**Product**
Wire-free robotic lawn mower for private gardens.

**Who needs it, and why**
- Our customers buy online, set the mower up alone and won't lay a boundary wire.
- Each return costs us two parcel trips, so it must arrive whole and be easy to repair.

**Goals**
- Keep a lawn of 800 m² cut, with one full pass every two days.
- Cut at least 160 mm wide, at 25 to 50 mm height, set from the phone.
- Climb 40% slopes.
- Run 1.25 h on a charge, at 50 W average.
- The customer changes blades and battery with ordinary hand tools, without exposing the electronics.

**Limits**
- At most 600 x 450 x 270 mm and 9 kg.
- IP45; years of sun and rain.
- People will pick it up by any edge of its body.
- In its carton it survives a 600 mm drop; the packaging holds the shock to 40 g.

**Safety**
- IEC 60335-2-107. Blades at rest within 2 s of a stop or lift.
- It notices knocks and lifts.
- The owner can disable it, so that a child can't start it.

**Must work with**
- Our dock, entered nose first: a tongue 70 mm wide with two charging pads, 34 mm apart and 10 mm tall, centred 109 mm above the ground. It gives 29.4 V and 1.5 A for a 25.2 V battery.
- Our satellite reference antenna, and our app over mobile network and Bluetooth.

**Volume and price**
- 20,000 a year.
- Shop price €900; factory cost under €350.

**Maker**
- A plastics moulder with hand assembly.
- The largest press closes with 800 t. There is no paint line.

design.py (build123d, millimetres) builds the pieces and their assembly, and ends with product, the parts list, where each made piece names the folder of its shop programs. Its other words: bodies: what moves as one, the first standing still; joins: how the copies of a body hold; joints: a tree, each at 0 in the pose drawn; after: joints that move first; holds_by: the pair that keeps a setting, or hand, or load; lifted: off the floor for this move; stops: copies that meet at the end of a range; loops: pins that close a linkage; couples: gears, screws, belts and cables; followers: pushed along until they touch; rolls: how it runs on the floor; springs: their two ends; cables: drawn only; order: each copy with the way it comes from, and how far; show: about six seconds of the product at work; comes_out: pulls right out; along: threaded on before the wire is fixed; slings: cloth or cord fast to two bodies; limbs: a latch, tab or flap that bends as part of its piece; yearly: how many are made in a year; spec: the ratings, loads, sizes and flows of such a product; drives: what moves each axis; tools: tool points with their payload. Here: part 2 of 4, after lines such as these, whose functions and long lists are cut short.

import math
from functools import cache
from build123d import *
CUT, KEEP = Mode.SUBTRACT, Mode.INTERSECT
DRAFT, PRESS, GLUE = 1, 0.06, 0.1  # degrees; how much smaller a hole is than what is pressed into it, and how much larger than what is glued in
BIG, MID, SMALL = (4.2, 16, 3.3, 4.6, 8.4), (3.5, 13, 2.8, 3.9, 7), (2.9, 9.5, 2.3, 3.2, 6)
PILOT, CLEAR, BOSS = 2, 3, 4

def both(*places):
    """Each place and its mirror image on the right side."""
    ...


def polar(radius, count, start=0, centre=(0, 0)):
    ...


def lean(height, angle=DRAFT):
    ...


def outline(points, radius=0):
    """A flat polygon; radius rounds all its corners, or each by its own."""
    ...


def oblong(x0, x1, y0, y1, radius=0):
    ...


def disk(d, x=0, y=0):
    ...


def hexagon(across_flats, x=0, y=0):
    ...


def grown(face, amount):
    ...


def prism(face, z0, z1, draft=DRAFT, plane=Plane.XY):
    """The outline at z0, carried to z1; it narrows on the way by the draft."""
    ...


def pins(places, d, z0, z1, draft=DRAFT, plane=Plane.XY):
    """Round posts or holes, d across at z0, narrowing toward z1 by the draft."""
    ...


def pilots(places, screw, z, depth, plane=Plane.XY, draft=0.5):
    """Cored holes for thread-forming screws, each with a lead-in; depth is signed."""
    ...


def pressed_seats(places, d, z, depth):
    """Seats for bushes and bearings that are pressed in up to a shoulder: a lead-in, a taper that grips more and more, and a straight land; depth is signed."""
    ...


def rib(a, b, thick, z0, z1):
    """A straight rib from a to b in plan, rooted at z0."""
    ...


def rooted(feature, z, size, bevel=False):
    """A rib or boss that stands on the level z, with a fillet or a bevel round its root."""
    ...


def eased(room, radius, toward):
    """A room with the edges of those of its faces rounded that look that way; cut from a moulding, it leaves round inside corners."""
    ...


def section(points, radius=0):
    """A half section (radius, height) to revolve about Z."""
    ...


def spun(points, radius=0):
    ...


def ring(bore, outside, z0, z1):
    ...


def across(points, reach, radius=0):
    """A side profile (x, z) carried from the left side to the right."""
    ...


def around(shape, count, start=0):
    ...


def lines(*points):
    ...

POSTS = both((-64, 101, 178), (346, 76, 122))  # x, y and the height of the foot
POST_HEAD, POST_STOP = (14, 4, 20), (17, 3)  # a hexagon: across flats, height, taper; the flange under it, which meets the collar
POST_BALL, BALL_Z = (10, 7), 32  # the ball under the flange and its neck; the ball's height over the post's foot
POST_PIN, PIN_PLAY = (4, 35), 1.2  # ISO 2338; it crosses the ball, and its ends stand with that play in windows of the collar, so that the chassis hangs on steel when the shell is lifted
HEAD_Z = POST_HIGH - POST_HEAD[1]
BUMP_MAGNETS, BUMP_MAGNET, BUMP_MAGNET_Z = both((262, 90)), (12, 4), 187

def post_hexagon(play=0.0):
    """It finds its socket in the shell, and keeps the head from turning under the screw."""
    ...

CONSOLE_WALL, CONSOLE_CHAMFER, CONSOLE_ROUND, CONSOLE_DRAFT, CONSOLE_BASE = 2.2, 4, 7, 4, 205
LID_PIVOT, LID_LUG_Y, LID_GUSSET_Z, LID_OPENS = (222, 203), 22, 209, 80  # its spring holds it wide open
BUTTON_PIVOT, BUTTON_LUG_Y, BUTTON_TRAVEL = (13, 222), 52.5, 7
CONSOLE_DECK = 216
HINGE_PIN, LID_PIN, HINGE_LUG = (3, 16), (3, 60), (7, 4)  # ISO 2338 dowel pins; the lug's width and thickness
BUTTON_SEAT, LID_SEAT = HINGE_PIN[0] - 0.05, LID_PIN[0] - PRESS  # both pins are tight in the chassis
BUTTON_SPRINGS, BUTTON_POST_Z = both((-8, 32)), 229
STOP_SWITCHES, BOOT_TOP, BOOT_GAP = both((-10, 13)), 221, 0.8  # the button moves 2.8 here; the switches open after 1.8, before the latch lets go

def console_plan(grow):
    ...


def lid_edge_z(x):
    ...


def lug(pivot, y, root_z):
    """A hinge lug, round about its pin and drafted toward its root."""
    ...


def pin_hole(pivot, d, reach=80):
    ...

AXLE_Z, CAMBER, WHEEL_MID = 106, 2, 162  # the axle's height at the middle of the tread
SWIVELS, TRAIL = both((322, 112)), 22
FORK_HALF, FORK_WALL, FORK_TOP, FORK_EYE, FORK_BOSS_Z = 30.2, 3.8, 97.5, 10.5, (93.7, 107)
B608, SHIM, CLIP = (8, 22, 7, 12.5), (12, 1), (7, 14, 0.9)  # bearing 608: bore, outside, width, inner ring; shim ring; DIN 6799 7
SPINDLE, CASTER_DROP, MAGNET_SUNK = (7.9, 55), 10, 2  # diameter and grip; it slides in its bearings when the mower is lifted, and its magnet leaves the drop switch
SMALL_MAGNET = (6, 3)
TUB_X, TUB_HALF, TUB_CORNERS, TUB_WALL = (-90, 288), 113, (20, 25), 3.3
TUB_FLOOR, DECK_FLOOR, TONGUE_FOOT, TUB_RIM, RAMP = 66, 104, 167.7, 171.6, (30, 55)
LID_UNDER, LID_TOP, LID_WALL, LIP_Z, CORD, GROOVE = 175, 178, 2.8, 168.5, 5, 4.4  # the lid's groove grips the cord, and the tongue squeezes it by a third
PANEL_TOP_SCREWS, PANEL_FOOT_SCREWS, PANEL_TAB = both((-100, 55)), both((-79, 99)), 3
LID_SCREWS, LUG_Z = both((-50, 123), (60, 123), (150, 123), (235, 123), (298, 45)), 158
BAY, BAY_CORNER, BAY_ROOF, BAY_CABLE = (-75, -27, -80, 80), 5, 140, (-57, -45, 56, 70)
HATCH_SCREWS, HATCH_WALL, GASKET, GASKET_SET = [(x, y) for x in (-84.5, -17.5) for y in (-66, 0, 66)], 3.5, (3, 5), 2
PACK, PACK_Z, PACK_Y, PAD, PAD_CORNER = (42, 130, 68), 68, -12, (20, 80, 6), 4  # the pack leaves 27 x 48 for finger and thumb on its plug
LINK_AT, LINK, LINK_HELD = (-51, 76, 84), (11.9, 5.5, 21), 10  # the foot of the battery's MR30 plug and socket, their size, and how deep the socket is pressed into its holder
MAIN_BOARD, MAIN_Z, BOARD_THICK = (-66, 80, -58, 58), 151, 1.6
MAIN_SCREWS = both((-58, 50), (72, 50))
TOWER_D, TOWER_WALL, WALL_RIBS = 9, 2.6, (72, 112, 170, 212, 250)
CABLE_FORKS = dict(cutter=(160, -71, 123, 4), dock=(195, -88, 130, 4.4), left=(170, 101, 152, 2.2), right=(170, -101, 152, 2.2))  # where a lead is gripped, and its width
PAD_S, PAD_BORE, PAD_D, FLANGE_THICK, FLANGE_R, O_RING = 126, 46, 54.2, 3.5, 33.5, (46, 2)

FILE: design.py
FLANGE_SCREWS, SEAL_SET = polar(FLANGE_R, 3), 0.78  # an O-ring's groove is so deep, of its cord
GEARBOX, MOTOR_CAN, GEARBOX_PILOT, GEARBOX_SCREWS = (42, 44), (41, 50), (22, 2), polar(17.5, 4, 45)
LIP_SEAL, SEAL_S, SEAL_LEAD, NOSE_D, THROAT = (12, 22, 7), 135, (0.3, 0.8), 27.5, 19.6  # the gearbox's own bearings carry the wheel
# Cutter and its lift, drawn at the highest cut
CUTTER, CUT_HEIGHT, LIFT_TRAVEL, OPENING = (185, 0), 60, 40, 72
RAILS, RAIL, SOCKET_Z, RAIL_Z = both((152, 34)), (8, 85), 114, 106  # ISO 2338 pins, held at both ends; they stand close to the lead screw, so that its thrust can't cock the carriage
RAIL_PLAY, RAIL_FLOAT = 0.15, 0.8  # the right rail floats sideways, so that the carriage can't bind
SCREW_AT, LEAD_SCREW, LEAD_PITCH, JOURNAL, JOURNAL_HEX, GEAR_CLIP = (138, 0), 8, 1.25, 6, 5.2, (5, 11, 0.7)  # DIN 6799 5
MODULE, PINION_TEETH, GEAR_TEETH, GEAR_WIDE, GEAR_HUB, BACKLASH = 1, 18, 36, 6, 8, 0.3
PINION_Z, GEAR_Z, GEAR_FLANGE = 188, 189.9, (21, 1.5)  # the feet of both hubs; the gear's flange reaches over the pinion and keeps it on
LIFT_MOTOR_AT = (SCREW_AT[0] - MODULE * (PINION_TEETH + GEAR_TEETH) / 2, 0)
LIFT_MOTOR, LIFT_SHAFT, LIFT_MOTOR_SCREWS = (25, 62), (4, 12, 1.5), both((LIFT_MOTOR_AT[0], 8.5))
BRIDGE_SCREWS, BRIDGE_Z, BRIDGE_THICK = both((136, 47)), 184, 3
BRIDGE_PLAN = [(96, -15, 8), (129, -54, 10), (162, -54, 14), (162, 21, 5), (192, 21, 6), (192, 54, 6), (129, 54, 10), (96, 15, 8)]  # x, y and the corner's radius
HOME_MAGNET, HOME_MAGNET_Z, HOME_BOARD_Z = (185, 37), 181, 194
CUP_R, CUP_Z, CUP_WALL, CUP_FLOOR, SLEEVE_Z, BUSH, NUT = 33, (84, 170), 2.6, 3, (155, 183), (8, 12, 8), (13, 6.8)
NUT_Z, NUT_PLAY, MOTOR_SEAL = 157.6, 0.3, (36, 1.5)  # the nut floats in a slot; an O-ring
CUTTER_MOTOR, CUTTER_PILOT, CUTTER_SHAFT, SHAFT_FLAT = (46, 62), (19, 1.5), (8, 17), 3.3
CUTTER_MOTOR_SCREWS, GUARD_SCREWS, DISC_SCREWS = polar(14.5, 4, 45), polar(27.5, 6), polar(12.5, 3, 60)
RING_R, RING_SCREWS, RING_THICK, RING_RIB = (72, 91), polar(85, 6, 30), 3.2, 6
BEAD_R, BEAD_HIGH = (32, 76), 0.4  # the sealing beads on the bellows' flanges
BELLOWS_SET, BELLOWS_WALL, FOLDS = 1.6, 1.2, [(37, 83.2), (41, 101), (48, 85), (55, 101), (62, 85), (69.5, 103.2)]
GUARD_WALL, GUARD_LINE = 2.6, [(21.5, 82.4), (40, 82.4), (98, 76), (101.5, 56)]  # 8 clear of the blades' tips
DISC_WALL, DISC_LINE, DISC_RIM, DISC_BORE = 3, [(0, 69), (24, 69), (46, 64), (76, 64)], 67, 12.1
CUTTER_HUB, HUB_FLANGE, HUB_SPIGOT, SET_SCREW_Z = (18, 85), (34, 69, 75), (12, 2.5), 79.5
HUB_FLOOR, HUB_HOLE = CUP_Z[0] + CUP_FLOOR - CUTTER_SHAFT[1], 4.5  # an end screw draws the floor of the hub's bore against the shaft; the set screw on the flat drives it either way
BLADES, BLADE_PIVOT_R, BLADE, BLADE_TIP, BLADE_BEVEL, BLADE_HOLE = 4, 64, (35, 18, 0.6), 25.5, 20, 6.2
BLADE_SCREW = dict(head=11, high=3, shoulder=6, play=0.4, thread=4, length=9, socket=3)
BLADE_INSERT = (6.3, 7, 8, 1)  # body and flange, each diameter and length; the screw's shoulder is tightened on its end, not on the disc
INSERT_LEAD = (4.2, 1.2)  # its counterbore takes the run-out of the screw's thread
# Caster beam with the charging socket
BEAM_Z, BEAM_SCREWS, BEAM_WALL, BEAM_ROOT = (100, DECK_FLOOR), both((276, 52), (258, 98)), 2.8, 1.2
BEAM_WEBS = [((329, 103), (335, 95)), ((294, 76), (330, 76)), ((294, 30), (337, 30))]
BEAM_PLAN = [(280, 20), (265, 54), (248, 86), (248, 108), (294, 130), (336, 130), (344, 108), (368, 98), (390, 62)]  # its nose stays 12 behind the bezel
CONTACTS, CONTACT_Z, CONTACT, CONTACT_HEEL, CONTACT_LEGS = both((358, 17)), 93.5, (0.5, 10, 1.5), 5.5, [(11, 0), (20, -4.5), (19.5, 66), (4.5, 160)]  # the knee presses on the tray's floor
SOCKET_X, SOCKET_HALF, SOCKET_TOP = (337, 385), (42, 53), 146
TRAY_X, TRAY_HALF, TRAY_FLOOR, TRAY_SLOPE, TRAY_WALL, DIVIDER_Z = 350, 27, 92, 45, 3, 108  # the sunk floor under the contacts, open to the front; the rib between them ends the dock's travel, 5 behind their tips
# Shell posts: four give about 8 N/mm, so the shell sags under 1 mm on the steepest slope, and 2 mm count as a knock
CAP_SCREW_Y, CAP_THICK, POST_FOOT, POST_FLAT, POST_STEM = 18.5, 3, (24, 3), 10.5, (17, 14.5)
POST_LIP = 2.6  # how far the rubber closes over the ball's centre
FLOAT, COLLAR = (7, 3.5), (40.5, 2.2)  # the shell's free travel backward, and forward or sideways; height and wall of the collars that end it
GROMMET_Z, GROMMET, GROMMET_BORES = dict(dock=136, drop=154), (12, 2.2, 16, 2), both((0, 2.2))  # hole, bore, flange, flange's thickness
DROP_SWITCH, DROP_EAR, DROP_HOLES = (19, 28.6, 6.4), (9.5, 3.2), both((0, 8))  # flange-mount Hall switch; its ear's width and thickness
DROP_SWITCHES, DROP_Z, DROP_STAND = [(x - 12.5, y) for x, y in SWIVELS], 155.5, (-15.5, 3.9, -12, 12)  # between its screws, so that its thick end lies over the spindle's magnet; the hollow stand under it
# Console
REAR_DECK, MOUND_X, KEYPAD, KEYPAD_CORNER = (-86, 30, -58, 58), (19.5, 207), (42, 112, -42, 42), 6
WELL_END = 170  # the keypad's floor runs out on the mound's slope, so that water drains forward
KEY_AT, KEY, KEY_GRIP, KEY_SEAT = (124, 0), (16.5, 6, 6.4), (3, 14.5), (2, 5, 3)  # safety key: width, corner, height; its grip's thickness and top; its seat's wall, height and drain slits
CONSOLE_BOARD, CONSOLE_Z = (-81, 114, -46, 46), 201.4
CONSOLE_SCREWS, KEYS, LAMPS = both((-68, 38), (50, 34), (104, 34)), both((62, 14), (92, 14)), [(77, -26), (77, 0), (77, 26)]
ANTENNA_AT, ANTENNA, RAIN_PINS, RAIN_PIN = (-56, 0), (46, 8), both((-27, 7)), (3, 9, 6, 1.5)
SENSOR_BOARD, SENSOR_SCREW_X, SENSOR_Z = (-15, 15, -9, 9), 10.5, 167.5
VENT_AT, VENT = (100, -92), (8, 15, 5)
FILM, KEY_HOLE, BOOT_HOLE = 0.125, 18, 14
MICROSWITCH, PLUNGER = (12.8, 5.7, 6.6), (2.2, 2.2, 2.1)  # length, width, height; the plunger's diameter, stroke and offset from the middle
CHEEKS = [LID_LUG_Y + way * (HINGE_LUG[1] + 0.5) for way in (-1, 1)]  # each lug of the console lid turns between two
BUMP_SENSORS = [(x - 8, y - math.copysign(8, y)) for x, y in BUMP_MAGNETS]  # behind and inboard of their magnets: the sum of the two fields tells a knock from ahead or behind, their difference one from the side


def axle_plane(side):
    """Z runs out along that side's cambered axle."""
    return Plane(Pos(0, side * WHEEL_MID, AXLE_Z) * Rot(side * CAMBER, 0, 0) * Rot(-side * 90, 0, 0) * Pos(0, 0, -WHEEL_MID))


def stubs(side, places, d, deep, draft):
    """Posts or holes behind a motor seat's cambered face, drawn straight across the mower."""
    faces = [Plane(axle_plane(side).location * Pos(x, y, PAD_S)) for x, y in places]
    return [Solid.make_loft([Wire.make_circle(d / 2, face), Pos(0, -side * deep, 0) * Wire.make_circle(d / 2 + draft * lean(deep), face)], ruled=True) for face in faces]


def tub_plan(grow=0.0):
    rear, front = (r + grow for r in TUB_CORNERS)
    return oblong(TUB_X[0] - grow, TUB_X[1] + grow, -TUB_HALF - grow, TUB_HALF + grow, [rear, front, front, rear])


def rim_plan(grow=0.0):
    """Offset from the middle of the tub's rim."""
    return tub_plan(lean(TUB_RIM - TUB_FLOOR) - TUB_WALL / 2 + grow)


def shifted(places, by):
    return [(x + by[0], y + by[1]) for x, y in places]


def tub_form(inset=0.0, top=TUB_RIM):
    """The tub as a solid: deep at the tail, raised over the cutter, with the battery bay and hollow towers standing up from below."""
    x0, x1 = (x - 0.6 * inset for x in RAMP)
    hollows = [across([(x0 - 3, TUB_FLOOR - 5 + inset), (x1, DECK_FLOOR + inset), (300, DECK_FLOOR + inset), (300, TUB_FLOOR - 5)], 130, [0, 8 + inset, 0, 0]),
               eased(prism(grown(oblong(*BAY, BAY_CORNER), inset), TUB_FLOOR - 1, BAY_ROOF + inset), TUB_WALL / 2 + inset, (0, 0, 1))]
    wall = inset * TOWER_WALL / TUB_WALL
    for places, z in ((MAIN_SCREWS[2:], MAIN_Z - 11), (BRIDGE_SCREWS, TONGUE_FOOT - 1)):
        hollows += pins(places, TOWER_D + 2 * wall, DECK_FLOOR - 1, z + wall)
    return prism(tub_plan(-inset), TUB_FLOOR + inset, top, -DRAFT) - hollows


def blind_bosses(places, screw, face, depth):
    """Closed bosses behind a face, so that no screw hole reaches the sealed room; and their pilots."""
    way = math.copysign(1, depth)
    return pins(places, screw[BOSS] + 0.4, face + way, face + depth + way * 2), pilots(places, screw, face, depth)


def toward_rim(x, y):
    return (x, math.copysign(TUB_HALF + 0.5, y)) if abs(y) > TUB_HALF else (min(max(x, TUB_X[0] - 0.5), TUB_X[1] + 0.5), y)


def cradle():
    """Ribs under the bay's roof that stand round the top of the pack."""
    x0, x1, _, y1 = BAY
    middle, half, end = (x0 + x1) / 2, PACK[0] / 2 + 0.3, PACK[1] / 2 + 0.3
    ribs = [((middle + way * half, y), (middle + way * (x1 - middle + 1), y)) for way in (1, -1) for y in (-45, 30)]
    ribs += [((middle + dx, PACK_Y + way * end), (middle + dx, way * (y1 + 1))) for way in (1, -1) for dx in (-7.4, 7.4)]
    return [rib(a, b, 2.2, BAY_ROOF + 1, BAY_ROOF - 16) for a, b in ribs]


def link_plan(grow=0.0):
    wide, thick, _ = LINK
    return oblong(-wide / 2 - grow, wide / 2 + grow, -thick / 2 - grow, thick / 2 + grow, 2 + grow)


def link_holder():
    """A slit pocket down the bay's wall; the battery's socket is pressed into it from below, up to a shoulder."""
    (x, y, z), (wide, thick, long), root = LINK_AT, LINK, BAY_ROOF + 1
    shoulder, mouth = z + long, z + long - LINK_HELD
    body = prism(oblong(-wide / 2 - 2.2, wide / 2 + 2.2, -thick / 2 - 2, BAY[3] - y + 0.5), mouth, root, -0.5)
    rooms = [prism(link_plan(-PRESS / 2), mouth, shoulder, 0), prism(link_plan(0.3), mouth, mouth + 0.7, 30), prism(link_plan(-0.6), shoulder, root, 0.5), prism(oblong(-3.5, 3.5, -9, 0), mouth, root, 0.5)]
    return Pos(x, y) * (body - rooms)


def rail_seats(z0, z1):
    (left, right), d = RAILS, RAIL[0] + RAIL_PLAY
    return pins([left], d, z0, z1, 0) + [prism(Pos(*right) * SlotOverall(d + RAIL_FLOAT, d, 90, mode=Mode.PRIVATE).face(), z0, z1, 0)]


@cache
def make_tub():
    lugs, floor, seats = LID_SCREWS + PANEL_TOP_SCREWS, DECK_FLOOR + TUB_WALL, rail_seats(SOCKET_Z, RAIL_Z)
    from_below = [blind_bosses(HATCH_SCREWS, MID, TUB_FLOOR, 8.5), blind_bosses(PANEL_FOOT_SCREWS, BIG, TUB_FLOOR, 13.8),
                  blind_bosses(shifted(RING_SCREWS, CUTTER), MID, DECK_FLOOR, 9), blind_bosses(BEAM_SCREWS, BIG, DECK_FLOOR, 12.8)]
    with BuildPart() as tub:
        add(tub_form(top=TONGUE_FOOT))
        for side in (1, -1):  # seats for the motor flanges
            add(stubs(side, [(0, 0)], PAD_D, 18, 0.6) + stubs(side, FLANGE_SCREWS, BIG[BOSS] - 0.4, 18, 0.6))
        add(prism(tub_plan(lean(TONGUE_FOOT - TUB_FLOOR)), TONGUE_FOOT, TUB_RIM, 2))  # the tongue that enters the lid's groove
        add(pins(lugs, BIG[BOSS] + 0.4, TONGUE_FOOT, LID_UNDER) + pins(lugs, BIG[BOSS] + 0.4, TONGUE_FOOT, LUG_Z) + [rib(p, toward_rim(*p), 2.8, TONGUE_FOOT, LUG_Z) for p in lugs])
        add(eased(tub_form(TUB_WALL, TUB_RIM + 1), TUB_WALL / 2, (0, 0, -1)), mode=CUT)
        add([boss for bosses, _ in from_below for boss in bosses])
        add(pins(MAIN_SCREWS[:2], SMALL[BOSS] + 0.4, BAY_ROOF + 1, MAIN_Z) + pins(MAIN_SCREWS[2:], SMALL[BOSS] + 0.4, MAIN_Z - 10, MAIN_Z) + pins(BRIDGE_SCREWS, MID[BOSS] + 0.5, TONGUE_FOOT + 0.5, BRIDGE_Z))
        add(pins(RAILS, RAIL[0] + 5, floor - 1, SOCKET_Z) + pins([SCREW_AT], JOURNAL + 5, floor - 1, SOCKET_Z))
        add([rib((x, y + math.copysign(5, y)), (x, math.copysign(TUB_HALF - 1, y)), 2, floor - 1, SOCKET_Z - 1) for x, y in RAILS + BRIDGE_SCREWS])
        add([rib((x, -TUB_HALF + 1), (x, TUB_HALF - 1), 2.2, floor - 1, SOCKET_Z - 1) for x in (92, 240)])
        add([rib((RAMP[1] + 6, y), (TUB_X[1] - 1, y), 2.2, floor - 1, SOCKET_Z - 1.5) for y in (-64, 64)])
        add([rib((x, side * (TUB_HALF - 8)), (x, side * (TUB_HALF - 0.6)), 2.6, floor - 1, LUG_Z) for x in WALL_RIBS for side in (1, -1)])
        add([rib((BAY[1] + 1, y), (RAMP[0] + 3, y), 2.2, TUB_FLOOR + 2, TUB_FLOOR + 10) for y in (-68, -22, 22, 68)])
        add(link_holder())
        add(cradle() + [rib((x, y - d / 2 - 3.4), (x, y + d / 2 + 3.4), 2.4, floor - 1, z + 5) for x, y, z, d in CABLE_FORKS.values()])
        holes = [hole for _, some in from_below for hole in some] + pilots(lugs, BIG, LID_UNDER, -14) + pilots(MAIN_SCREWS, SMALL, MAIN_Z, -8.6) + pilots(BRIDGE_SCREWS, MID, BRIDGE_Z, -10.8)
        holes += seats + pins([SCREW_AT], JOURNAL + 0.25, SOCKET_Z, RAIL_Z, 0) + pins(RAILS, RAIL[0] + 1.8, SOCKET_Z, SOCKET_Z - 1, 45)
        holes += [prism(oblong(x - 3, x + 3, y - 0.48 * d, y + 0.48 * d), z - d / 2 - 0.3, z + 6, -0.6) for x, y, z, d in CABLE_FORKS.values()]
        holes += pins([CUTTER], OPENING, DECK_FLOOR - 1, floor + 1, 0) + [prism(oblong(*BAY_CABLE, 3), BAY_ROOF - 0.5, BAY_ROOF + TUB_WALL + 1, 0.5)]
        holes += pins([(0, z) for z in GROMMET_Z.values()], GROMMET[0], TUB_X[1] - 5, TUB_X[1] + 5, 0, Plane.YZ)
        for side, plane in ((side, axle_plane(side)) for side in (1, -1)):
            holes += stubs(side, [(0, 0)], PAD_BORE + 0.4, 20, -0.6) + pins([(0, 0)], O_RING[0] + 5.4, PAD_S, PAD_S - SEAL_SET * O_RING[1], 0, plane) + pilots(FLANGE_SCREWS, BIG, PAD_S, -13.1, plane, CAMBER)
        add(holes, mode=CUT)
    return tub.part


def console_dome(inset=0.0):
    """The raised deck for stop button and antenna, and the sloping mound with its sunk keypad."""
    (x0, x1), foot = MOUND_X, LID_UNDER + 1 - 1.4 * inset
    deck = prism(grown(oblong(*REAR_DECK, 14), -inset), foot, CONSOLE_DECK - inset, 2)
    mound = prism(console_plan(2.3 - inset), foot, 235, 0)
    mound = mound.draft(mound.faces().sort_by(Axis.Z)[1:-1], Plane.XY.offset(foot), 2)
    side = across([(x0 + inset - 0.1, foot - 1), (x1 - inset + 1, foot - 1), (x1 - inset, lid_edge_z(x1) - inset), (x0 + inset + 1.4, lid_edge_z(x0 + 1.4) - inset)], 90)
    well = prism(grown(oblong(KEYPAD[0], WELL_END, *KEYPAD[2:], KEYPAD_CORNER), inset), CONSOLE_DECK - inset, 240, -5)
    deck, mound = (eased(form, LID_WALL / 2, (0, 0, 1)) if inset else form for form in (deck, mound & side))
    return deck + mound - eased(well, 1 + inset, (0, 0, -1))


def cap_screws(posts):
    return [(x, y + way * CAP_SCREW_Y) for x, y, _ in posts for way in (1, -1)]


def sensor_screws():
    return [(x + way * SENSOR_SCREW_X, y) for x, y in BUMP_SENSORS for way in (1, -1)]


def lid_stop_x(y):
    """Where the console lid's front edge lands on that cheek's web when it is wide open."""
    front = console_plan(1.35 - CONSOLE_WALL) & oblong(0, 300, y + 1.5, 90)
    edge = Vector(x := front.bounding_box().max.X, 0, lid_edge_z(x)) - Vector(LID_PIVOT[0], 0, LID_PIVOT[1])
    return LID_PIVOT[0] + edge.rotate(Axis.Y, LID_OPENS).X


def key_plan(grow=0.0):
    half = KEY[0] / 2 + grow
    return oblong(-half, half, -half, half, KEY[1] + grow)


def key_seat():
    wall, high, slit = KEY_SEAT
    fence = prism(key_plan(wall + 0.25), -0.5, high) - prism(key_plan(0.25), -0.5, high, -3) - prism(oblong(-20, 20, -slit / 2, slit / 2), -0.5, high, -DRAFT)
    return Pos(*KEY_AT, CONSOLE_DECK) * fence


@cache
def make_safety_key():
    """Its magnet closes a reed switch through the sealed deck; the latched lid keeps it in its seat."""
    (wide, _, high), (thick, top) = KEY, KEY_GRIP
    with BuildPart() as key:
        add([prism(key_plan(), 0, high), prism(oblong(1 - wide / 2, wide / 2 - 1, -thick / 2, thick / 2, 1), high, top, 2)])
        add(pins([(0, 0)], BUMP_MAGNET[0] + 2 * GLUE, 0, BUMP_MAGNET[1] + 0.2, 0.7), mode=CUT)
    return key.part


@cache
def make_chassis_lid():
    lugs, under = LID_SCREWS + PANEL_TOP_SCREWS, CONSOLE_DECK - LID_WALL
    cap_bosses, cap_pilots = blind_bosses(cap_screws(POSTS[:2]), MID, LID_TOP, -10.8)
    groove, lip = GROOVE / 2, 1.9
    with BuildPart() as lid:
        with BuildSketch(Plane.XY.offset(LID_UNDER)):
            add(rim_plan(groove + lip + 0.1))
            add([disk(11, *p) for p in lugs + cap_screws(POSTS[:2])])
            add([oblong(min(x, a) - 4 * (x == a), max(x, a) + 4 * (x == a), min(y, b) - 4 * (y == b), max(y, b) + 4 * (y == b)) for x, y in lugs for a, b in [toward_rim(x, y)]])
        extrude(amount=LID_TOP - LID_UNDER)
        for grow in (groove + lip, -groove):  # the two lips of the seal's groove
            add(prism(rim_plan(grow), LID_UNDER, LIP_Z) - prism(rim_plan(grow - lip), LID_UNDER, LIP_Z, -DRAFT))
        add(rooted(console_dome(), LID_TOP, LID_WALL / 2, bevel=True))
        add(console_dome(LID_WALL), mode=CUT)
        add([lug(BUTTON_PIVOT, side * BUTTON_LUG_Y, CONSOLE_DECK - 1) for side in (1, -1)] + [lug(LID_PIVOT, side * y, LID_TOP - 1) for y in CHEEKS for side in (1, -1)])
        add([rib((MOUND_X[1] - 1, side * y), (lid_stop_x(y) + 0.13, side * y), 3.2, LID_TOP - 1, LID_PIVOT[1] - 6) for y in CHEEKS for side in (1, -1)])
        add(pins(BUTTON_SPRINGS, 5.4, CONSOLE_DECK - 0.5, CONSOLE_DECK + 1.5, 10))
        add(key_seat())
        add(cap_bosses + pins(CONSOLE_SCREWS, SMALL[BOSS] + 0.4, under + 1, CONSOLE_Z + BOARD_THICK) + pins(sensor_screws(), SMALL[BOSS] + 0.4, LID_UNDER + 1, SENSOR_Z) + pins(RAIN_PINS, 7, under + 1, under - 2.5))
        add([rib((x, y), (x, math.copysign(TUB_HALF - 3, y)), 1.8, LID_UNDER + 1, LIP_Z + 1) for x, y in both((-15, 57), (45, 62), (130, 68), (195, 62))])
        add(prism(rim_plan(groove + 0.7), LIP_Z, LIP_Z + 1.4, 30) - prism(rim_plan(-groove - 0.7), LIP_Z, LIP_Z + 1.4, -30), mode=CUT)  # lead-in for cord and tongue
        holes = cap_pilots + pilots(CONSOLE_SCREWS, SMALL, CONSOLE_Z + BOARD_THICK, 8.6) + pilots(sensor_screws(), SMALL, SENSOR_Z, 8.6) + pins(lugs, BIG[CLEAR], LID_UNDER - 1, LID_TOP + 1, 0)
        holes += pins(KEYS, KEY_HOLE, under - 1, CONSOLE_DECK + 1, 0) + pins(LAMPS, 3, under - 1, CONSOLE_DECK + 1, 0) + pins(STOP_SWITCHES, BOOT_HOLE, under - 1, CONSOLE_DECK + 1, 0)
        holes += pins(RAIN_PINS, RAIN_PIN[0] + GLUE, under - 3, CONSOLE_DECK + 1, 0) + pins([VENT_AT], VENT[0], LID_UNDER - 1, LID_TOP + 1, 0)
        add(holes + pin_hole(BUTTON_PIVOT, BUTTON_SEAT, 56) + pin_hole(LID_PIVOT, LID_SEAT, 40), mode=CUT)
    return lid.part


BOOT_WEB, BOOT_SKIN = [(BOOT_HOLE / 2 - 1.2, 0.6), (2.8, 2.8)], 1  # its underside; its thickness, measured upright
BOOT_STEM = (CONSOLE_Z + BOARD_THICK + MICROSWITCH[2] + PLUNGER[1] + 0.2 - CONSOLE_DECK, BOOT_TOP - CONSOLE_DECK)


@cache
def make_switch_boot():
    """It seals the deck; a thin cone of soft rubber (45 Shore A) lets its stem sink onto the stop switch. The origin is on the deck."""
    (bore, low), (cap, high), neck, wall = *BOOT_WEB, BOOT_HOLE / 2 + 0.3, LID_WALL - 0.4  # drawn into its hole
    foot, top = BOOT_STEM
    with BuildPart() as boot:
        revolve(section([(0, top), (cap - 0.1, top), (cap, high + BOOT_SKIN), (bore, low + BOOT_SKIN), (neck + 1.3, low + BOOT_SKIN), (neck + 1.4, 0), (neck, 0), (neck, -wall), (neck + 0.4, -wall), (neck - 0.8, -wall - 2.4),
                         (bore + 0.1, -wall - 2.4), (bore, low), (cap, high), (2.1, high), (1.9, foot), (0, foot)]), Axis.Z)
    return boot.part


@cache
def make_keypad_film():
    with BuildPart() as film:
        extrude(grown(oblong(*KEYPAD, KEYPAD_CORNER), -1), FILM)
    return film.part


@cache
def make_rain_pin():
    d, length, head, high = RAIN_PIN
    with BuildPart() as pin:
        revolve(section([(0, -length), (d / 2 - 0.4, -length), (d / 2, 0.4 - length), (d / 2, 0), (head / 2, 0), (head / 2, high), (0, high)], [0, 0, 0, 0, 0.2, 1, 0]), Axis.Z)
    return pin.part


@cache
def make_hatch():
    top, (x0, x1, _, y1), end = TUB_FLOOR - GASKET_SET, BAY, PACK_Y + PACK[1] / 2 + 1.3
    with BuildPart() as hatch:
        extrude(Pos(0, 0, top - HATCH_WALL) * oblong(x0 - 14, x1 + 14, -y1 - 7, y1 + 7, 8), HATCH_WALL)
        add(pins(HATCH_SCREWS, MID[BOSS], top, TUB_FLOOR, 3))
        add(prism(grown(oblong(*BAY, BAY_CORNER), -0.5), top, PACK_Z + 4, 2) - prism(grown(oblong(*BAY, BAY_CORNER), -2.7), top, PACK_Z + 4, -1))  # spigot, and tray for the pack
        add(rib((x0 + 2, end), (x1 - 2, end), 2, top, PACK_Z + 3))
        add(pins(HATCH_SCREWS, MID[CLEAR], top - HATCH_WALL, TUB_FLOOR + 1, 0), mode=CUT)
    return hatch.part


@cache
def make_hatch_gasket():
    with BuildPart() as gasket:
        extrude(grown(oblong(*BAY, BAY_CORNER), GASKET[1]) - oblong(*BAY, BAY_CORNER), GASKET[0])
    return gasket.part


@cache
def make_battery_pad():
    with BuildPart() as pad:
        extrude(oblong(-PAD[0] / 2, PAD[0] / 2, -PAD[1] / 2, PAD[1] / 2, PAD_CORNER), PAD[2])
    return pad.part


FLANGE_STEPS = (SEAL_S - PAD_S, SEAL_S + LIP_SEAL[2] - PAD_S)  # the seal's shoulder, the nose's end


@cache
def flange_casting():
    """Along the axle from its seat on the tub: spigot, three-eared plate, and a nose for the lip seal."""
    seat, tip = FLANGE_STEPS
    with BuildPart() as flange:
        with BuildSketch():
            Circle(PAD_D / 2 + 1)
            with PolarLocations(FLANGE_R - 5, len(FLANGE_SCREWS)):
                SlotCenterToCenter(10, 12)
        extrude(amount=FLANGE_THICK, taper=DRAFT)
        add(pins([(0, 0)], NOSE_D, FLANGE_THICK, tip) + [spun([(GEARBOX[0] / 2 + 0.15, 0), (PAD_BORE / 2, 0), (PAD_BORE / 2 - 0.05, -2.5), (PAD_BORE / 2 - 0.5, -3), (GEARBOX[0] / 2 + 0.4, -3)])])
        add(around(across([(12, FLANGE_THICK - 1), (25, FLANGE_THICK - 1), (25, FLANGE_THICK + 0.6), (12, tip - 2)], 3) & rib((12, 0), (25, 0), 2.2, FLANGE_THICK - 1, tip), 4))
        holes = pins([(0, 0)], GEARBOX_PILOT[0] + 0.2, 0, GEARBOX_PILOT[1] + 0.2, 0) + pins([(0, 0)], THROAT, seat + 0.3, 0, 3) + pins([(0, 0)], LIP_SEAL[1] - 1, seat + 0.3, tip, -1.5)
        add(holes + pins(FLANGE_SCREWS, BIG[CLEAR], 0, FLANGE_THICK, -DRAFT) + pins(GEARBOX_SCREWS, 3.3, 0, FLANGE_THICK, -DRAFT), mode=CUT)
    return flange.part


@cache
def make_motor_flange():
    (seal, tip), lip = FLANGE_STEPS, LIP_SEAL[1] / 2
    with BuildPart() as flange:
        add(flange_casting())
        revolve(section([(0, seal), (lip, seal), (lip, tip - SEAL_LEAD[1]), (lip + SEAL_LEAD[0], tip), (0, tip)]), Axis.Z, mode=CUT)
    return flange.part

def local(places):
    """Seen from the cutter's axis."""
    return shifted(places, (-CUTTER[0], -CUTTER[1]))


def nut_slot(reach=12):
    """The nut's room, open toward the tail."""
    x, half, (z0, z1), flare = SCREW_AT[0] - CUTTER[0], (NUT[0] + NUT_PLAY) / 2, (NUT_Z - NUT_PLAY / 3, NUT_Z + NUT[1] + NUT_PLAY / 3), lean(reach, 0.6)
    corner = half / math.sqrt(3)
    plan = outline([(x + 2 * corner, 0), (x + corner, half), (x - reach, half + flare), (x - reach, -half - flare), (x + corner, -half)])
    return prism(plan, z0 - 2, z1 + 2, 0) & across([(x + 8, z0), (x + 8, z1), (x - reach, z1 + flare), (x - reach, z0 - flare)], 10)


@cache
def make_motor_cup():
    (z0, z1), (s0, s1), (_, bush, long), floor = CUP_Z, SLEEVE_Z, BUSH, CUP_Z[0] + CUP_FLOOR
    rails, screw, magnet = local(RAILS), local([SCREW_AT]), local([HOME_MAGNET])
    (guard_bosses, guard_pilots), (seal, cord) = blind_bosses(GUARD_SCREWS, MID, z0, 9.6), MOTOR_SEAL
    with BuildPart() as cup:
        add(pins([(0, 0)], 2 * CUP_R, z0, z1, -0.8))
        add(pins(rails, bush + 4.8, z1, s0) + pins(rails, bush + 4.8, z1, s1) + pins(screw, NUT[0] + 6.4, z1, s0) + pins(magnet, 9.6, z1, z1 - 6) + pins(magnet, 9.6, z1, HOME_MAGNET_Z))
        add([Rot(0, 0, math.degrees(math.atan2(y, x))) * rib((25, dy), (math.hypot(x, y), dy), 2.2, z1, s0 + 1) for x, y in rails for dy in (-5, 5)])
        add([rib((-25, dy), (screw[0][0] + 3, dy), 2.2, z1, s0 + 1) for dy in (-7, 7)])
        add(pins([(0, 0)], 2 * (CUP_R - CUP_WALL), floor, z1 + 15, -0.8), mode=CUT)
        add(guard_bosses + pins(GUARD_SCREWS, MID[BOSS] - 0.6, z0, z0 - BELLOWS_SET, 3))
        holes = guard_pilots + pins(GUARD_SCREWS, MID[0] + 0.2, z0 - 2, z0, 0) + pins([(0, 0)], CUTTER_PILOT[0] + 0.2, z0, floor, 0) + pins(CUTTER_MOTOR_SCREWS, 4.4, z0, floor, 0)
        holes += pressed_seats(rails, bush, s0, long) + pressed_seats(rails, bush, s1, -long) + pins(rails, bush - 1.4, s1 - long, s0 + long, 0.6)
        holes += [nut_slot(), *pins(screw, LEAD_SCREW + 1, s0, z1, 0), *pins(screw, NUT[0] + 1, z1, NUT_Z + NUT[1] + 3)]
        holes += [ring(seal - 0.2, seal + 4, floor - SEAL_SET * cord, floor)]
        add(holes + pins(magnet, SMALL_MAGNET[0] + GLUE, HOME_MAGNET_Z, HOME_MAGNET_Z - SMALL_MAGNET[1], 0) + pins(magnet, SMALL_MAGNET[0] - 1, HOME_MAGNET_Z, z1 - 3.5, 0.6), mode=CUT)
    return cup.part


def home_screws():
    return [(HOME_MAGNET[0], HOME_MAGNET[1] + way * SENSOR_SCREW_X) for way in (1, -1)]


@cache
def make_bridge():
    top = BRIDGE_Z + BRIDGE_THICK
    plan, seats = outline([p[:2] for p in BRIDGE_PLAN], [p[2] for p in BRIDGE_PLAN]), rail_seats(BRIDGE_Z, RAIL_Z + RAIL[1] + 0.4)
    with BuildPart() as bridge:
        extrude(Pos(0, 0, BRIDGE_Z) * plan, BRIDGE_THICK)
        add(pins(RAILS, RAIL[0] + 5, top, RAIL_Z + RAIL[1] + 2.7) + pins([SCREW_AT], JOURNAL + 5, top, GEAR_Z - 0.5) + pins(home_screws(), SMALL[BOSS] + 0.2, top, HOME_BOARD_Z))
        add([rib((99, side * 13), (129, side * 48), 2, top - 1, top + 5) for side in (1, -1)])
        holes = seats + pins(RAILS, RAIL[0] + 1.8, BRIDGE_Z, BRIDGE_Z + 1, 45) + pins([SCREW_AT], JOURNAL + 0.25, BRIDGE_Z, GEAR_Z, 0)
        holes += pins([LIFT_MOTOR_AT], 7.2, BRIDGE_Z, top, 0) + pins(LIFT_MOTOR_SCREWS, 3.3, BRIDGE_Z, top, 0) + pins(BRIDGE_SCREWS, MID[CLEAR], BRIDGE_Z, top, 0)
        add(holes + pilots(home_screws(), SMALL, HOME_BOARD_Z, -8.5), mode=CUT)
    return bridge.part


def flatted(d, flat):
    """A round with one flat, that far from its middle."""
    return disk(d) & oblong(-d, flat, -d, d)


def spur_gear(teeth, bore, flange=(0, 0)):
    """It is fitted with its hub downward."""
    pitch = MODULE * teeth / 2
    base, root, tip = pitch * math.cos(math.radians(20)), pitch - 1.25 * MODULE, pitch + MODULE
    involute = lambda r: math.tan(a := math.acos(min(base / r, 1))) - a
    half = lambda r: (math.pi * MODULE / 2 - BACKLASH / 2) / (2 * pitch) + involute(pitch) - involute(r)
    start, edges = max(base, root), []
    for k in range(teeth):
        spot = lambda r, side, k=k: Vector(r, 0).rotate(Axis.Z, 360 * k / teeth + side * math.degrees(half(r)))
        for side in (-1, 1):
            edges.append(Edge.make_three_point_arc(*[spot(r, side) for r in (start, (start + tip) / 2, tip)]))
            edges += lines(spot(root, side), spot(start, side)) if start > root else []
        edges += lines(spot(tip, -1), spot(tip, 1)) + lines(spot(root, 1), spot(root, -1, k + 1))
    with BuildPart() as gear:
        extrude(Face(Wire(edges)), face := flange[1] + GEAR_WIDE, dir=(0, 0, 1))
        add(spun([(0, face), (0, 2.5), (root - 2, 2.5), (root - 1.8, face)]), mode=CUT)
        add(pins([(0, 0)], bore.bounding_box().size.Y + 4.4, 2.5, GEAR_HUB) + (pins([(0, 0)], 2 * flange[0], 0, flange[1], 0) if flange[1] else []))
        add(prism(bore, 0, GEAR_HUB, 0), mode=CUT)
    return gear.part


@cache
def make_pinion():
    return spur_gear(PINION_TEETH, flatted(LIFT_SHAFT[0] - 0.08, LIFT_SHAFT[2] - 0.04))


@cache
def make_lift_gear():
    return spur_gear(GEAR_TEETH, hexagon(JOURNAL_HEX + 0.15), GEAR_FLANGE)


GEAR_CLIP_Z = GEAR_Z + GEAR_HUB + 0.2
LEAD_Z = (RAIL_Z + 1, SOCKET_Z, BRIDGE_Z - 0.4, GEAR_CLIP_Z + 2.9)  # foot, start and end of the thread, top


@cache
def make_lead_screw():
    (z0, z1, z2, z3), r, j = LEAD_Z, LEAD_SCREW / 2, JOURNAL / 2
    with BuildPart() as screw:
        revolve(section([(0, z0), (j - 0.5, z0), (j, z0 + 0.5), (j, z1), (r - 0.5, z1), (r, z1 + 0.5), (r, z2 - 0.5), (r - 0.5, z2), (j, z2), (j, z3 - 0.5), (j - 0.5, z3), (0, z3)]), Axis.Z)
        add([prism(disk(LEAD_SCREW) - hexagon(JOURNAL_HEX), GEAR_Z, z3, 0), ring(GEAR_CLIP[0], LEAD_SCREW, GEAR_CLIP_Z, GEAR_CLIP_Z + GEAR_CLIP[2] + 0.05)], mode=CUT)
    return screw.part


def spun_wall(line, wall, radius):
    """A wall under a top line (radius, height), with its corners rounded."""
    points = [Vector(p) for p in line]
    normals = [Vector(b.Y - a.Y, a.X - b.X).normalized() for a, b in zip(points, points[1:])]
    mitres = [normals[0], *[(m + n) / (1 + m.dot(n)) for m, n in zip(normals, normals[1:])], normals[-1]]
    below = [p + m * wall for p, m in zip(points, mitres)]
    convex = [m.cross(n).Z < 0 for m, n in zip(normals, normals[1:])]
    radii = [0, *[radius + wall * c for c in convex], 0, 0, *[radius + wall * (not c) for c in convex[::-1]], 0]
    return spun([(p.X, p.Y) for p in points + below[::-1]], radii)


@cache
def make_bellows():
    """Concentric folds between two flanges; they unfold as the cutter sinks."""
    low, high = CUP_Z[0] - BELLOWS_SET / 2, DECK_FLOOR - BELLOWS_SET / 2
    with BuildPart() as bellows:
        add(spun_wall([(r, z + BELLOWS_WALL / 2) for r, z in [(32, low), *FOLDS, (RING_R[0] + 1, high)]], BELLOWS_WALL, 0.6))
        for r0, r1, r, top in ((GUARD_LINE[0][0], CUP_R + 0.5, BEAD_R[0], CUP_Z[0]), (RING_R[0], RING_R[0] + 8, BEAD_R[1], DECK_FLOOR)):
            add(spun([(r0, top - BELLOWS_SET), (r1, top - BELLOWS_SET), (r1, top), (r + 0.7, top), (r + 0.4, top + BEAD_HIGH), (r - 0.4, top + BEAD_HIGH), (r - 0.7, top), (r0, top)]))
        add(pins(GUARD_SCREWS, MID[BOSS] - 0.4, low - 2, low + 2, 0), mode=CUT)
    return bellows.part


@cache
def make_clamp_ring():
    (r0, r1), top = RING_R, DECK_FLOOR - BELLOWS_SET
    foot, r = DECK_FLOOR - BELLOWS_SET - RING_THICK, BEAD_R[1]
    with BuildPart() as clamp:
        revolve(section([(r0, foot), (r1, foot), (r1 - 0.1, DECK_FLOOR), (r0 + 9.2, DECK_FLOOR), (r0 + 9, top), (r0 + 0.1, top)]), Axis.Z)
        add(spun([(r - 1.1, foot), (r + 1.1, foot), (r + 0.95, foot - RING_RIB), (r - 0.95, foot - RING_RIB)]))
        add(spun([(r0 + 11.2, DECK_FLOOR), (r0 + 11.4, top - 0.4), (r1 - 2.2, top - 0.4), (r1 - 2, DECK_FLOOR)]) - pins(RING_SCREWS, MID[BOSS], foot, DECK_FLOOR), mode=CUT)
        add(pins(RING_SCREWS, MID[CLEAR], foot, DECK_FLOOR, -DRAFT), mode=CUT)
    return clamp.part


@cache
def make_guard():
    top = GUARD_LINE[0][1]
    with BuildPart() as guard:
        add(spun_wall(GUARD_LINE, GUARD_WALL, 4))
        add(pins(GUARD_SCREWS, MID[CLEAR], top - 4, top + 1, 0), mode=CUT)
    return guard.part


@cache
def disc_moulding():
    pivots, (rim, top), centre = polar(BLADE_PIVOT_R, BLADES), DISC_LINE[-1], DISC_LINE[0][1]
    boss = top - DISC_WALL + BLADE_INSERT[1]
    with BuildPart() as disc:
        add(spun_wall(DISC_LINE, DISC_WALL, 6))
        add([spun([(rim - 2.2, top), (rim, top), (rim - 0.1, DISC_RIM), (rim - 2, DISC_RIM)]), *pins(pivots, 12, top, boss)])
        add(pins(pivots, BLADE_INSERT[0] - PRESS, top - 4, boss, 0) + pins(pivots, BLADE_INSERT[0] + 0.8, boss, boss - 0.5, 45), mode=CUT)
        add(pins(DISC_SCREWS, 4.4, centre - 4, centre + 1, 0), mode=CUT)
    return disc.part


@cache
def make_disc():
    with BuildPart() as disc:
        add(disc_moulding())
        Hole(DISC_BORE / 2)
    return disc.part


@cache
def make_cutter_hub():
    (d, top), (flange, z0, z1), (spigot, low), bore = CUTTER_HUB, HUB_FLANGE, HUB_SPIGOT, CUTTER_SHAFT[0] / 2
    with BuildPart() as hub:
        revolve(section([(HUB_HOLE / 2, z0 - low), (spigot / 2 - 0.5, z0 - low), (spigot / 2, z0 - low + 0.5), (spigot / 2, z0), (flange / 2, z0), (flange / 2, z1 - 0.5), (flange / 2 - 0.5, z1), (d / 2, z1),
                         (d / 2, top - 0.5), (d / 2 - 0.5, top), (bore + 0.5, top), (bore, top - 0.5), (bore, HUB_FLOOR), (HUB_HOLE / 2, HUB_FLOOR)]), Axis.Z)
        add(pins(DISC_SCREWS, 4, z0, z1, 0) + pins([(0, SET_SCREW_Z)], 4, 0, d, 0, Plane.YZ), mode=CUT)
    return hub.part


def blade_plan():
    length, wide, _ = BLADE
    return oblong(BLADE_TIP - length, BLADE_TIP, -wide / 2, wide / 2, 0.5)


@cache
def make_blade():
    length, wide, thick = BLADE
    run = thick / math.tan(math.radians(BLADE_BEVEL))
    with BuildPart() as blade:
        extrude(blade_plan() - disk(BLADE_HOLE), thick)
        edges = [outline([(side * wide / 2, 0), (side * wide / 2, thick), (side * (wide / 2 - run), thick)]) for side in (1, -1)]
        add([prism(edge, -length, length, 0, Plane.YZ) for edge in edges], mode=CUT)  # both long edges cut
    return blade.part


@cache
def make_blade_screw():
    s = BLADE_SCREW
    neck, r = BLADE[2] + s["play"], s["thread"] / 2
    with BuildPart() as screw:
        revolve(section([(0, -s["high"]), (s["head"] / 2, -s["high"]), (s["head"] / 2, 0), (s["shoulder"] / 2, 0), (s["shoulder"] / 2, neck), (r, neck), (r, neck + s["length"] - 0.5),
                         (r - 0.5, neck + s["length"]), (0, neck + s["length"])], [0, 2, 0.2, 0, 0, 0, 0, 0, 0]), Axis.Z)
        add(prism(hexagon(s["socket"]), -s["high"], -0.8, 0), mode=CUT)
    return screw.part


STAND_WALL = 0.86  # of the beam's


def pedestals(inset=0.0):
    """Under the front posts and the drop switches."""
    foot, wall = BEAM_Z[0] + 1 - inset, inset * STAND_WALL
    stand = prism(grown(oblong(*DROP_STAND, 3.5), -wall), DROP_Z - wall, foot, -DRAFT)
    return [prism(oblong(x - 18 + inset, x + 18 - inset, y - 24.5 + inset, y + 24.5 - inset, 9 - inset), foot, z - inset, 1.5) for x, y, z in POSTS[2:]] + [Pos(*p) * stand for p in DROP_SWITCHES]


def bearing_ways(inset=0.0):
    """The drop switches' stands are hollowed, so that the upper swivel bearings pass them."""
    return pins(SWIVELS, B608[1] + 1.2 + 2 * STAND_WALL * inset, DROP_Z + 1, BEAM_Z[0] - 3, 0.5)


def drop_screws():
    return [hole for p in DROP_SWITCHES for hole in shifted(DROP_HOLES, p)]


SWIVEL_Z = (FORK_BOSS_Z[1], FORK_BOSS_Z[0] + SPINDLE[1] - CASTER_DROP - B608[2])  # the undersides of a swivel's two bearings


def contact_line():
    """The underside of a charging contact, from its heel to its tip."""
    points = [Vector(-CONTACT_HEEL, 0)]
    for length, angle in CONTACT_LEGS:
        points.append(points[-1] + Vector(length, 0).rotate(Axis.Z, angle))
    return points


def tray(wall=0.0):
    """The room in the tray, or its outside; it runs on past the beam's nose."""
    floor, top = TRAY_FLOOR - wall, BEAM_Z[1] + 1
    half = TRAY_HALF + lean(wall, TRAY_SLOPE / 2)
    rim = half + lean(top - floor, TRAY_SLOPE)
    trough = prism(outline([(-half, floor), (half, floor), (rim, top), (-rim, top)], [2 + wall, 2 + wall, 0, 0]), TRAY_X - 10, 450, 0, Plane.YZ)
    return trough & across([(TRAY_X - wall, floor - 1), (450, floor - 1), (450, top), (TRAY_X - wall - lean(top - floor, 3), top)], 80)


@cache
def make_caster_beam():
    (z0, z1), (x0, x1), (y0, y1), (low, high), (_, seat, wide, _) = BEAM_Z, SOCKET_X, SOCKET_HALF, SWIVEL_Z, B608
    cap_bosses, cap_pilots = blind_bosses(cap_screws(POSTS[2:]), MID, POSTS[2][2], -10.8)
    drop_bosses, drop_pilots = blind_bosses(drop_screws(), SMALL, DROP_Z, -7.2)
    plan, nose_x = outline([(x, -y) for x, y in BEAM_PLAN] + BEAM_PLAN[::-1], 6), BEAM_PLAN[-1][0]
    with BuildPart() as beam:
        extrude(Pos(0, 0, z0) * plan, z1 - z0, taper=DRAFT)
        socket = [rib((x0, -y0 - 1), (x0, y0 + 1), 3.2, z1, SOCKET_TOP)] + [rib((x0, side * y0), (x1, side * y1), 3.2, z1, SOCKET_TOP) for side in (1, -1)]  # it takes the dock's tongue
        webs = [rib((a[0], side * a[1]), (b[0], side * b[1]), 2.4, z1, z1 + 14) for a, b in BEAM_WEBS for side in (1, -1)] + [rib((294, -109), (294, 109), 2.4, z1, z1 + 15)]
        add([rooted(feature, z1, BEAM_ROOT) for feature in [pedestal - bearing_ways() for pedestal in pedestals()] + pins(SWIVELS, seat + 6, z1, high + wide, 0.6) + socket + webs])
        add(tray(TRAY_WALL) & across([(0, z0), (nose_x, z0), (nose_x + lean(z0 - TRAY_FLOOR + 4), TRAY_FLOOR - 4), (0, TRAY_FLOOR - 4)], 80))
        add([tray(), *[eased(room, BEAM_ROOT, (0, 0, 1)) - bearing_ways(BEAM_WALL) for room in pedestals(BEAM_WALL)]], mode=CUT)
        add(cap_bosses + drop_bosses + [rib((x0, 0), (x1, 0), 3, TRAY_FLOOR - 1, DIVIDER_Z) - prism(oblong(0, TRAY_X - 2, -5, 5), 0, z1 - 1, 0)])
        add(pins(CONTACTS, SMALL[BOSS] + 1, TRAY_FLOOR - 1, CONTACT_Z) + pins(CONTACTS, SMALL[BOSS] + 0.6, TRAY_FLOOR - 1, CONTACT_Z - 11.5))
        add([rib((TRAY_X - 1, y + way * (CONTACT[1] / 2 + 1.2)), (x + 3, y + way * (CONTACT[1] / 2 + 1.2)), 2, TRAY_FLOOR - 1, CONTACT_Z + 1.5) for x, y in CONTACTS for way in (1, -1)])  # keep the contacts straight
        holes = pressed_seats(SWIVELS, seat, low, wide) + pins(SWIVELS, seat + 0.6, low, z0, -DRAFT) + pressed_seats(SWIVELS, seat, high + wide, -wide) + pins(SWIVELS, seat - 1.6, high, low + wide, 0.6)
        add(holes + cap_pilots + drop_pilots + pilots(CONTACTS, SMALL, CONTACT_Z, -9.6) + pins(BEAM_SCREWS, BIG[CLEAR], z0, z1, -DRAFT), mode=CUT)
    return beam.part


@cache
def make_contact():
    """A leaf that leans toward the window; the dock's tongue meets its curled tip and presses it back. The origin is at its screw."""
    thick, wide, radius = CONTACT
    points, turns = contact_line(), [math.radians(angle) for _, angle in CONTACT_LEGS]
    halves = [(a, a) for a in turns[:1]] + list(zip(turns, turns[1:])) + [(a, a) for a in turns[-1:]]
    upper = [p + Vector(0, thick / math.cos((a - b) / 2)).rotate(Axis.Z, math.degrees(a + b) / 2) for p, (a, b) in zip(points, halves)]
    with BuildPart() as contact:
        add(across([(p.X, p.Y) for p in points + upper[::-1]], wide / 2, [0, radius, radius + thick, radius + thick, 0, 0, radius, radius, radius + thick, 0]))
        add(pins([(0, 0)], SMALL[CLEAR], -1, 1, 0), mode=CUT)
    return contact.part


@cache
def make_post_head():
    """A ball stud; the shell is screwed down on it."""
    (flange, thick), (_, neck), centre = POST_STOP, POST_BALL, BALL_Z - HEAD_Z
    with BuildPart() as head:
        revolve(section([(0, 0), (flange / 2 - lean(thick), 0), (flange / 2, -thick), (neck / 2, -thick - 0.4), (neck / 2, centre), (0, centre)], [0, 0, 0, 0.6, 0, 0]), Axis.Z)
        add([post_hexagon(), Pos(0, 0, centre) * post_ball()])
        add(pilots([(0, 0)], MID, POST_HEAD[1], centre + POST_PIN[0] / 2 + 1.2 - POST_HEAD[1]) + pin_hole((0, centre), POST_PIN[0] - PRESS), mode=CUT)
    return head.part


def post_ball():
    """It has a flat, at which its mould is vented."""
    r = POST_BALL[0] / 2
    return Solid.make_sphere(r).split(Plane.XY.offset(0.6 - r))


@cache
def make_post():
    """It is moulded round the head's ball, with a core through the ball's eye; the ball is not primed, so that it can rock. The pin lies free in the notch. The origin is the ball's centre."""
    (foot, thick), (root, tip), base = POST_FOOT, POST_STEM, -BALL_Z
    half = POST_PIN[0] / 2 + 0.4
    notch = across([(-half, -half - 0.8), (half, -half - 0.8), (half, foot), (-half, foot)], foot, [1, 1, 0, 0])
    with BuildPart() as post:
        revolve(section([(0, base), (foot / 2, base), (foot / 2, base + thick), (root / 2, base + thick), (tip / 2, POST_LIP), (0, POST_LIP)], [0, 0, 0.5, 0, 1, 0]), Axis.Z)
        add([prism(oblong(-foot, -POST_FLAT, -foot, foot), base, base + thick, 0), post_ball(), notch], mode=CUT)
    return post.part


def collar_room(grow=0.0):
    """The oval in which the post's head may move."""
    (back, ahead), r = FLOAT, POST_STOP[0] / 2 + FLOAT[1] + grow
    with BuildSketch() as room:
        with Locations(((ahead - back) / 2, 0)):
            SlotCenterToCenter(back - ahead, 2 * r)
    return room.face()


def foot_room(grow=0.0):
    return disk(POST_FOOT[0] + 2 * grow) & oblong(-POST_FLAT - grow, 20, -20, 20)


def cap_drain():
    """A channel under the collar's rear wall."""
    return prism(oblong(-20, -POST_FLAT - 2.6, -1.5, 1.5), 0, 1, 0)


def pin_windows():
    """In the collar's sides; their upper edges catch the pin's ends when the shell is lifted."""
    (back, ahead), r = FLOAT, POST_PIN[0] / 2 + PIN_PLAY
    opening = oblong(-back - r, ahead + r, BALL_Z - r - 1.8, BALL_Z + r, 1.5)
    return [prism(opening, side * 20, side * 5, DRAFT, Plane.XZ) for side in (1, -1)]


@cache
def make_post_cap():
    """It clamps the post's foot, and its collar ends the shell's float in every direction."""
    (foot, thick), (high, wall) = POST_FOOT, COLLAR
    room = thick - 0.4
    floor = room + 2.4
    with BuildPart() as cap:
        with BuildSketch():
            SlotCenterToCenter(2 * CAP_SCREW_Y, 10, rotation=90)
        extrude(amount=CAP_THICK)
        add([prism(collar_room(wall + lean(high, 0.7)), 0, high, 0.7), *pins([(0, 0)], foot + 4.4, 0, floor, 3)])
        add([prism(collar_room(), high, floor, 0.7), prism(foot_room(0.2), 0, room, 0)], mode=CUT)
        add(pins([(0, 0)], POST_STEM[0] + 0.6, room, floor + 0.5, -3) + pins(cap_screws([(0, 0, 0)]), MID[CLEAR], 0, CAP_THICK, 0), mode=CUT)
        add(pins([(-POST_FLAT - 2.6, 0)], 2.2, 0, floor + 0.5, 0) + [cap_drain()], mode=CUT)
        add(pin_windows(), mode=CUT)
    return cap.part


SPRING = dict(wire=0.6, outer=7.5, active_coils=6, free_length=17, fitted_length=BUTTON_POST_Z - CONSOLE_DECK)


@cache
def make_button_spring():
    with BuildPart() as spring:
        extrude(disk(SPRING["outer"]) - disk(SPRING["outer"] - 2 * SPRING["wire"]), SPRING["fitted_length"])
    return spring.part


def bare_board(sides, corner, screws, leads=()):
    with BuildPart() as board:
        extrude(oblong(*sides, corner) - [disk(SMALL[CLEAR], *p) for p in screws] - [disk(POWER_LEAD, *p) for p in leads], BOARD_THICK)
    return board.part


BOARD_CORNERS, POWER_LEAD = dict(main=4, console=12, sensor=3), 1.7


@cache
def make_main_board():
    return bare_board(MAIN_BOARD, BOARD_CORNERS["main"], MAIN_SCREWS, [p for spec in MAIN_SOCKETS.values() if spec[0] == "VH" for p in socket_pins(spec)])


@cache
def make_console_board():
    return bare_board(CONSOLE_BOARD, BOARD_CORNERS["console"], CONSOLE_SCREWS)


@cache
def make_sensor_board():
    return bare_board(SENSOR_BOARD, BOARD_CORNERS["sensor"], [(SENSOR_SCREW_X, 0), (-SENSOR_SCREW_X, 0)])


# ---------------------------------------------------------------- bought parts
PAN_HEADS = {2.9: (5.5, 2.4), 3.5: (6.6, 2.9), 4.2: (8, 3.5), 3: (5.6, 2.4), 4: (8, 3.1), 5: (9.5, 3.7)}
SET_SCREW, WASHER = (4, 5), (5.3, 20, 1.2)
WHEEL_SCREW, GEARBOX_SCREW, LIFT_SCREW, MOTOR_SCREW, DISC_SCREW, HUB_SCREW = (5, 16), (3, 10), (3, 10), (4, 10), (4, 8), (4, 10)
LTE_ANTENNA = (58, 122, 82, 98, 0.3)
# JST headers with their plugs: pitch, width beyond the end pins, depth, height, how far the plug stands out
JST = dict(PH=(2, 3.9, 7.6, 4.8, 2), XH=(2.5, 4.9, 11.5, 6.1, 2.5), VH=(3.96, 3.9, 15.5, 8.5, 4))
JST_PINS = dict(PH=6.25, XH=9.2, VH=14.9)  # how far the pins stand behind the mouth
UPRIGHT = (10, 4.5, 8)  # the console loom's upright PH header: pins, depth, height
# Sockets at the main board's edges: family, pins, middle of the mouth, the way it faces
MAIN_SOCKETS = dict(battery=("VH", 3, (-38, 58), 90), left_wheel=("XH", 8, (8, 58), 90), left_bump=("PH", 3, (52, 58), 90), right_wheel=("XH", 8, (8, -58), -90), right_bump=("PH", 3, (52, -58), -90),
                    left_drop=("PH", 4, (35, 58), 90), right_drop=("PH", 4, (37, -58), -90),  # one pin is empty, so that no 3.3 V sensor fits these 5 V sockets
                    cutter=("VH", 3, (80, -17), 0), dock=("VH", 2, (80, -35), 0), lift=("PH", 6, (80, 19), 0), home=("PH", 3, (80, 35), 0))
SENSOR_SOCKET = ("PH", 3, (0, SENSOR_BOARD[2]), -90)
CONSOLE_LOOM = ("+5V", "+5V", "GND", "GND", "TO_CONSOLE", "FROM_CONSOLE", "STOP_A", "STOP_B", "WAKE", "KEY")
MAIN_LOOM_AT, CONSOLE_LOOM_AT, COAX_AT = (-50, -18), (8, -18), (24, 39)


def round_part(points, radius=0):
    with BuildPart() as part:
        revolve(section(points, radius), Axis.Z)
    return part.part


def make_pan_screw(d, length, pointed=False):
    (head, high), (tip, point) = PAN_HEADS[d], (0.1 * d, 0.8 * d) if pointed else (0.38 * d, 0.12 * d)
    with BuildPart() as screw:
        revolve(section([(0, -length), (tip, -length), (d / 2, point - length), (d / 2, 0), (head / 2, 0), (head / 2, 0.5 * high), (0.31 * head, high), (0, high)]), Axis.Z)
        add(around(across([(-0.27 * head, high), (-0.3, 0.3 * high), (0.3, 0.3 * high), (0.27 * head, high)], 0.12 * d), 4)[:2], mode=CUT)
    return screw.part


def make_set_screw():
    d, length = SET_SCREW
    with BuildPart() as screw:
        revolve(section([(0, -length), (d / 2 - 0.45, -length), (d / 2, 0.48 - length), (d / 2, 0), (0, 0)]), Axis.Z)
        add(prism(hexagon(d / 2), 0, -d / 2, 0), mode=CUT)
    return screw.part


def make_nut(d, flats, high):
    with BuildPart() as nut:
        extrude(hexagon(flats), high)
        add(spun([(0, 0), (flats / 2, 0), (0.58 * flats, 0.12 * high), (0.58 * flats, 0.88 * high), (flats / 2, high), (0, high)]), mode=KEEP)
        add(pins([(0, 0)], d, 0, high, 0), mode=CUT)
    return nut.part


def make_blade_insert():
    (body, long, flange, thick), (lead, deep), r = BLADE_INSERT, INSERT_LEAD, BLADE_SCREW["thread"] / 2
    return round_part([(r, deep), (lead / 2, deep), (lead / 2, 0), (body / 2, 0), (body / 2, long), (flange / 2, long), (flange / 2, long + thick), (r, long + thick)])


def make_ring(bore, outside, high):
    return round_part([(bore / 2, 0), (outside / 2, 0), (outside / 2, high), (bore / 2, high)])


def make_plug(d, high, edge=0.3):
    """Dowel pins, magnets and other plain rounds."""
    return round_part([(0, 0), (d / 2 - edge, 0), (d / 2, edge), (d / 2, high - edge), (d / 2 - edge, high), (0, high)])


def make_outer_ring(bearing):
    _, outside, wide, inner = bearing
    race, shield = outside / 2 - 1.6, inner / 2 + 0.1
    return round_part([(race, 0), (outside / 2, 0), (outside / 2, wide), (race, wide), (race, wide - 0.3), (shield, wide - 0.3), (shield, 0.3), (race, 0.3)])


def make_inner_ring(bearing):
    return make_ring(bearing[0], bearing[3], bearing[2])


def make_clip(groove, outside, thick):
    with BuildPart() as clip:
        extrude(disk(outside) - disk(groove) - oblong(0, outside, -0.42 * groove, 0.42 * groove), thick)
    return clip.part


def make_lip_seal():
    bore, outside, w = LIP_SEAL
    r, h = bore / 2, (outside - bore) / 2
    case = [(0.93, 0), (1, 0.1), (1, 0.9), (0.93, 1), (0.76, 1), (0.72, 0.95), (0.72, 0.28)]
    lip = [(0.3, 0.28), (0.25, 0.42), (0.3, 0.56), (0.41, 0.62), (0.41, 0.7), (0.3, 0.76), (0.36, 0.8), (0.36, 0.88), (0.3, 0.95), (0.23, 0.95), (0, 0.72), (0.205, 0.28), (0.22, 0)]
    return round_part([(r + a * h, b * w) for a, b in case] + [(r + a * w, b * w) for a, b in lip])


def make_o_ring(bore, cord):
    with BuildPart() as seal:
        Torus((bore + cord) / 2, cord / 2)
    return seal.part


def make_seal_cord():
    path = rim_plan().outer_wire()
    with BuildPart() as cord:
        sweep(Plane(path @ 0, z_dir=path % 0) * disk(CORD), path)
    return cord.part


def make_grommet():
    (hole, bore, flange, thick), wall = (GROMMET[0] + 0.8, *GROMMET[1:]), TUB_WALL - 0.4  # drawn into its hole
    foot = -wall - 2 * thick
    with BuildPart() as grommet:
        revolve(section([(0, thick), (flange / 2, thick), (flange / 2, 0), (hole / 2, 0), (hole / 2, -wall), (hole / 2 + 0.6, -wall), (hole / 2 - 1.5, foot), (0, foot)], [0, 0.8, 0, 0, 0, 0, 0.8, 0]), Axis.Z)
        add(pins(GROMMET_BORES, bore, foot, thick, 0), mode=CUT)
    return grommet.part


def make_vent():
    (hole, head, high), wall = VENT, LID_TOP - LID_UNDER
    return round_part([(0, high), (head / 2, high), (head / 2, 0), (hole / 2, 0), (hole / 2, -wall), (hole / 2 + 0.4, -wall), (hole / 2 - 0.4, -wall - 3), (hole / 2 - 1.2, -wall - 3), (hole / 2 - 1.2, 2), (0, 2)], [0, 2] + [0] * 8)


def motor_case(steps, pilot, shaft, screws, thread, deep):
    """A round motor behind its face at z = 0; steps are diameter and length."""
    with BuildPart() as case:
        z = 0
        for d, length in steps:
            add(Pos(0, 0, z - length) * make_plug(d, length, 0.6))
            z -= length
        add(pins([(0, 0)], pilot[0], 0, pilot[1], 0))
        add(pins([(0, 0)], shaft + 0.1, pilot[1], -12, 0) + pins(screws, thread, 0, -deep, 0), mode=CUT)
    return case.part
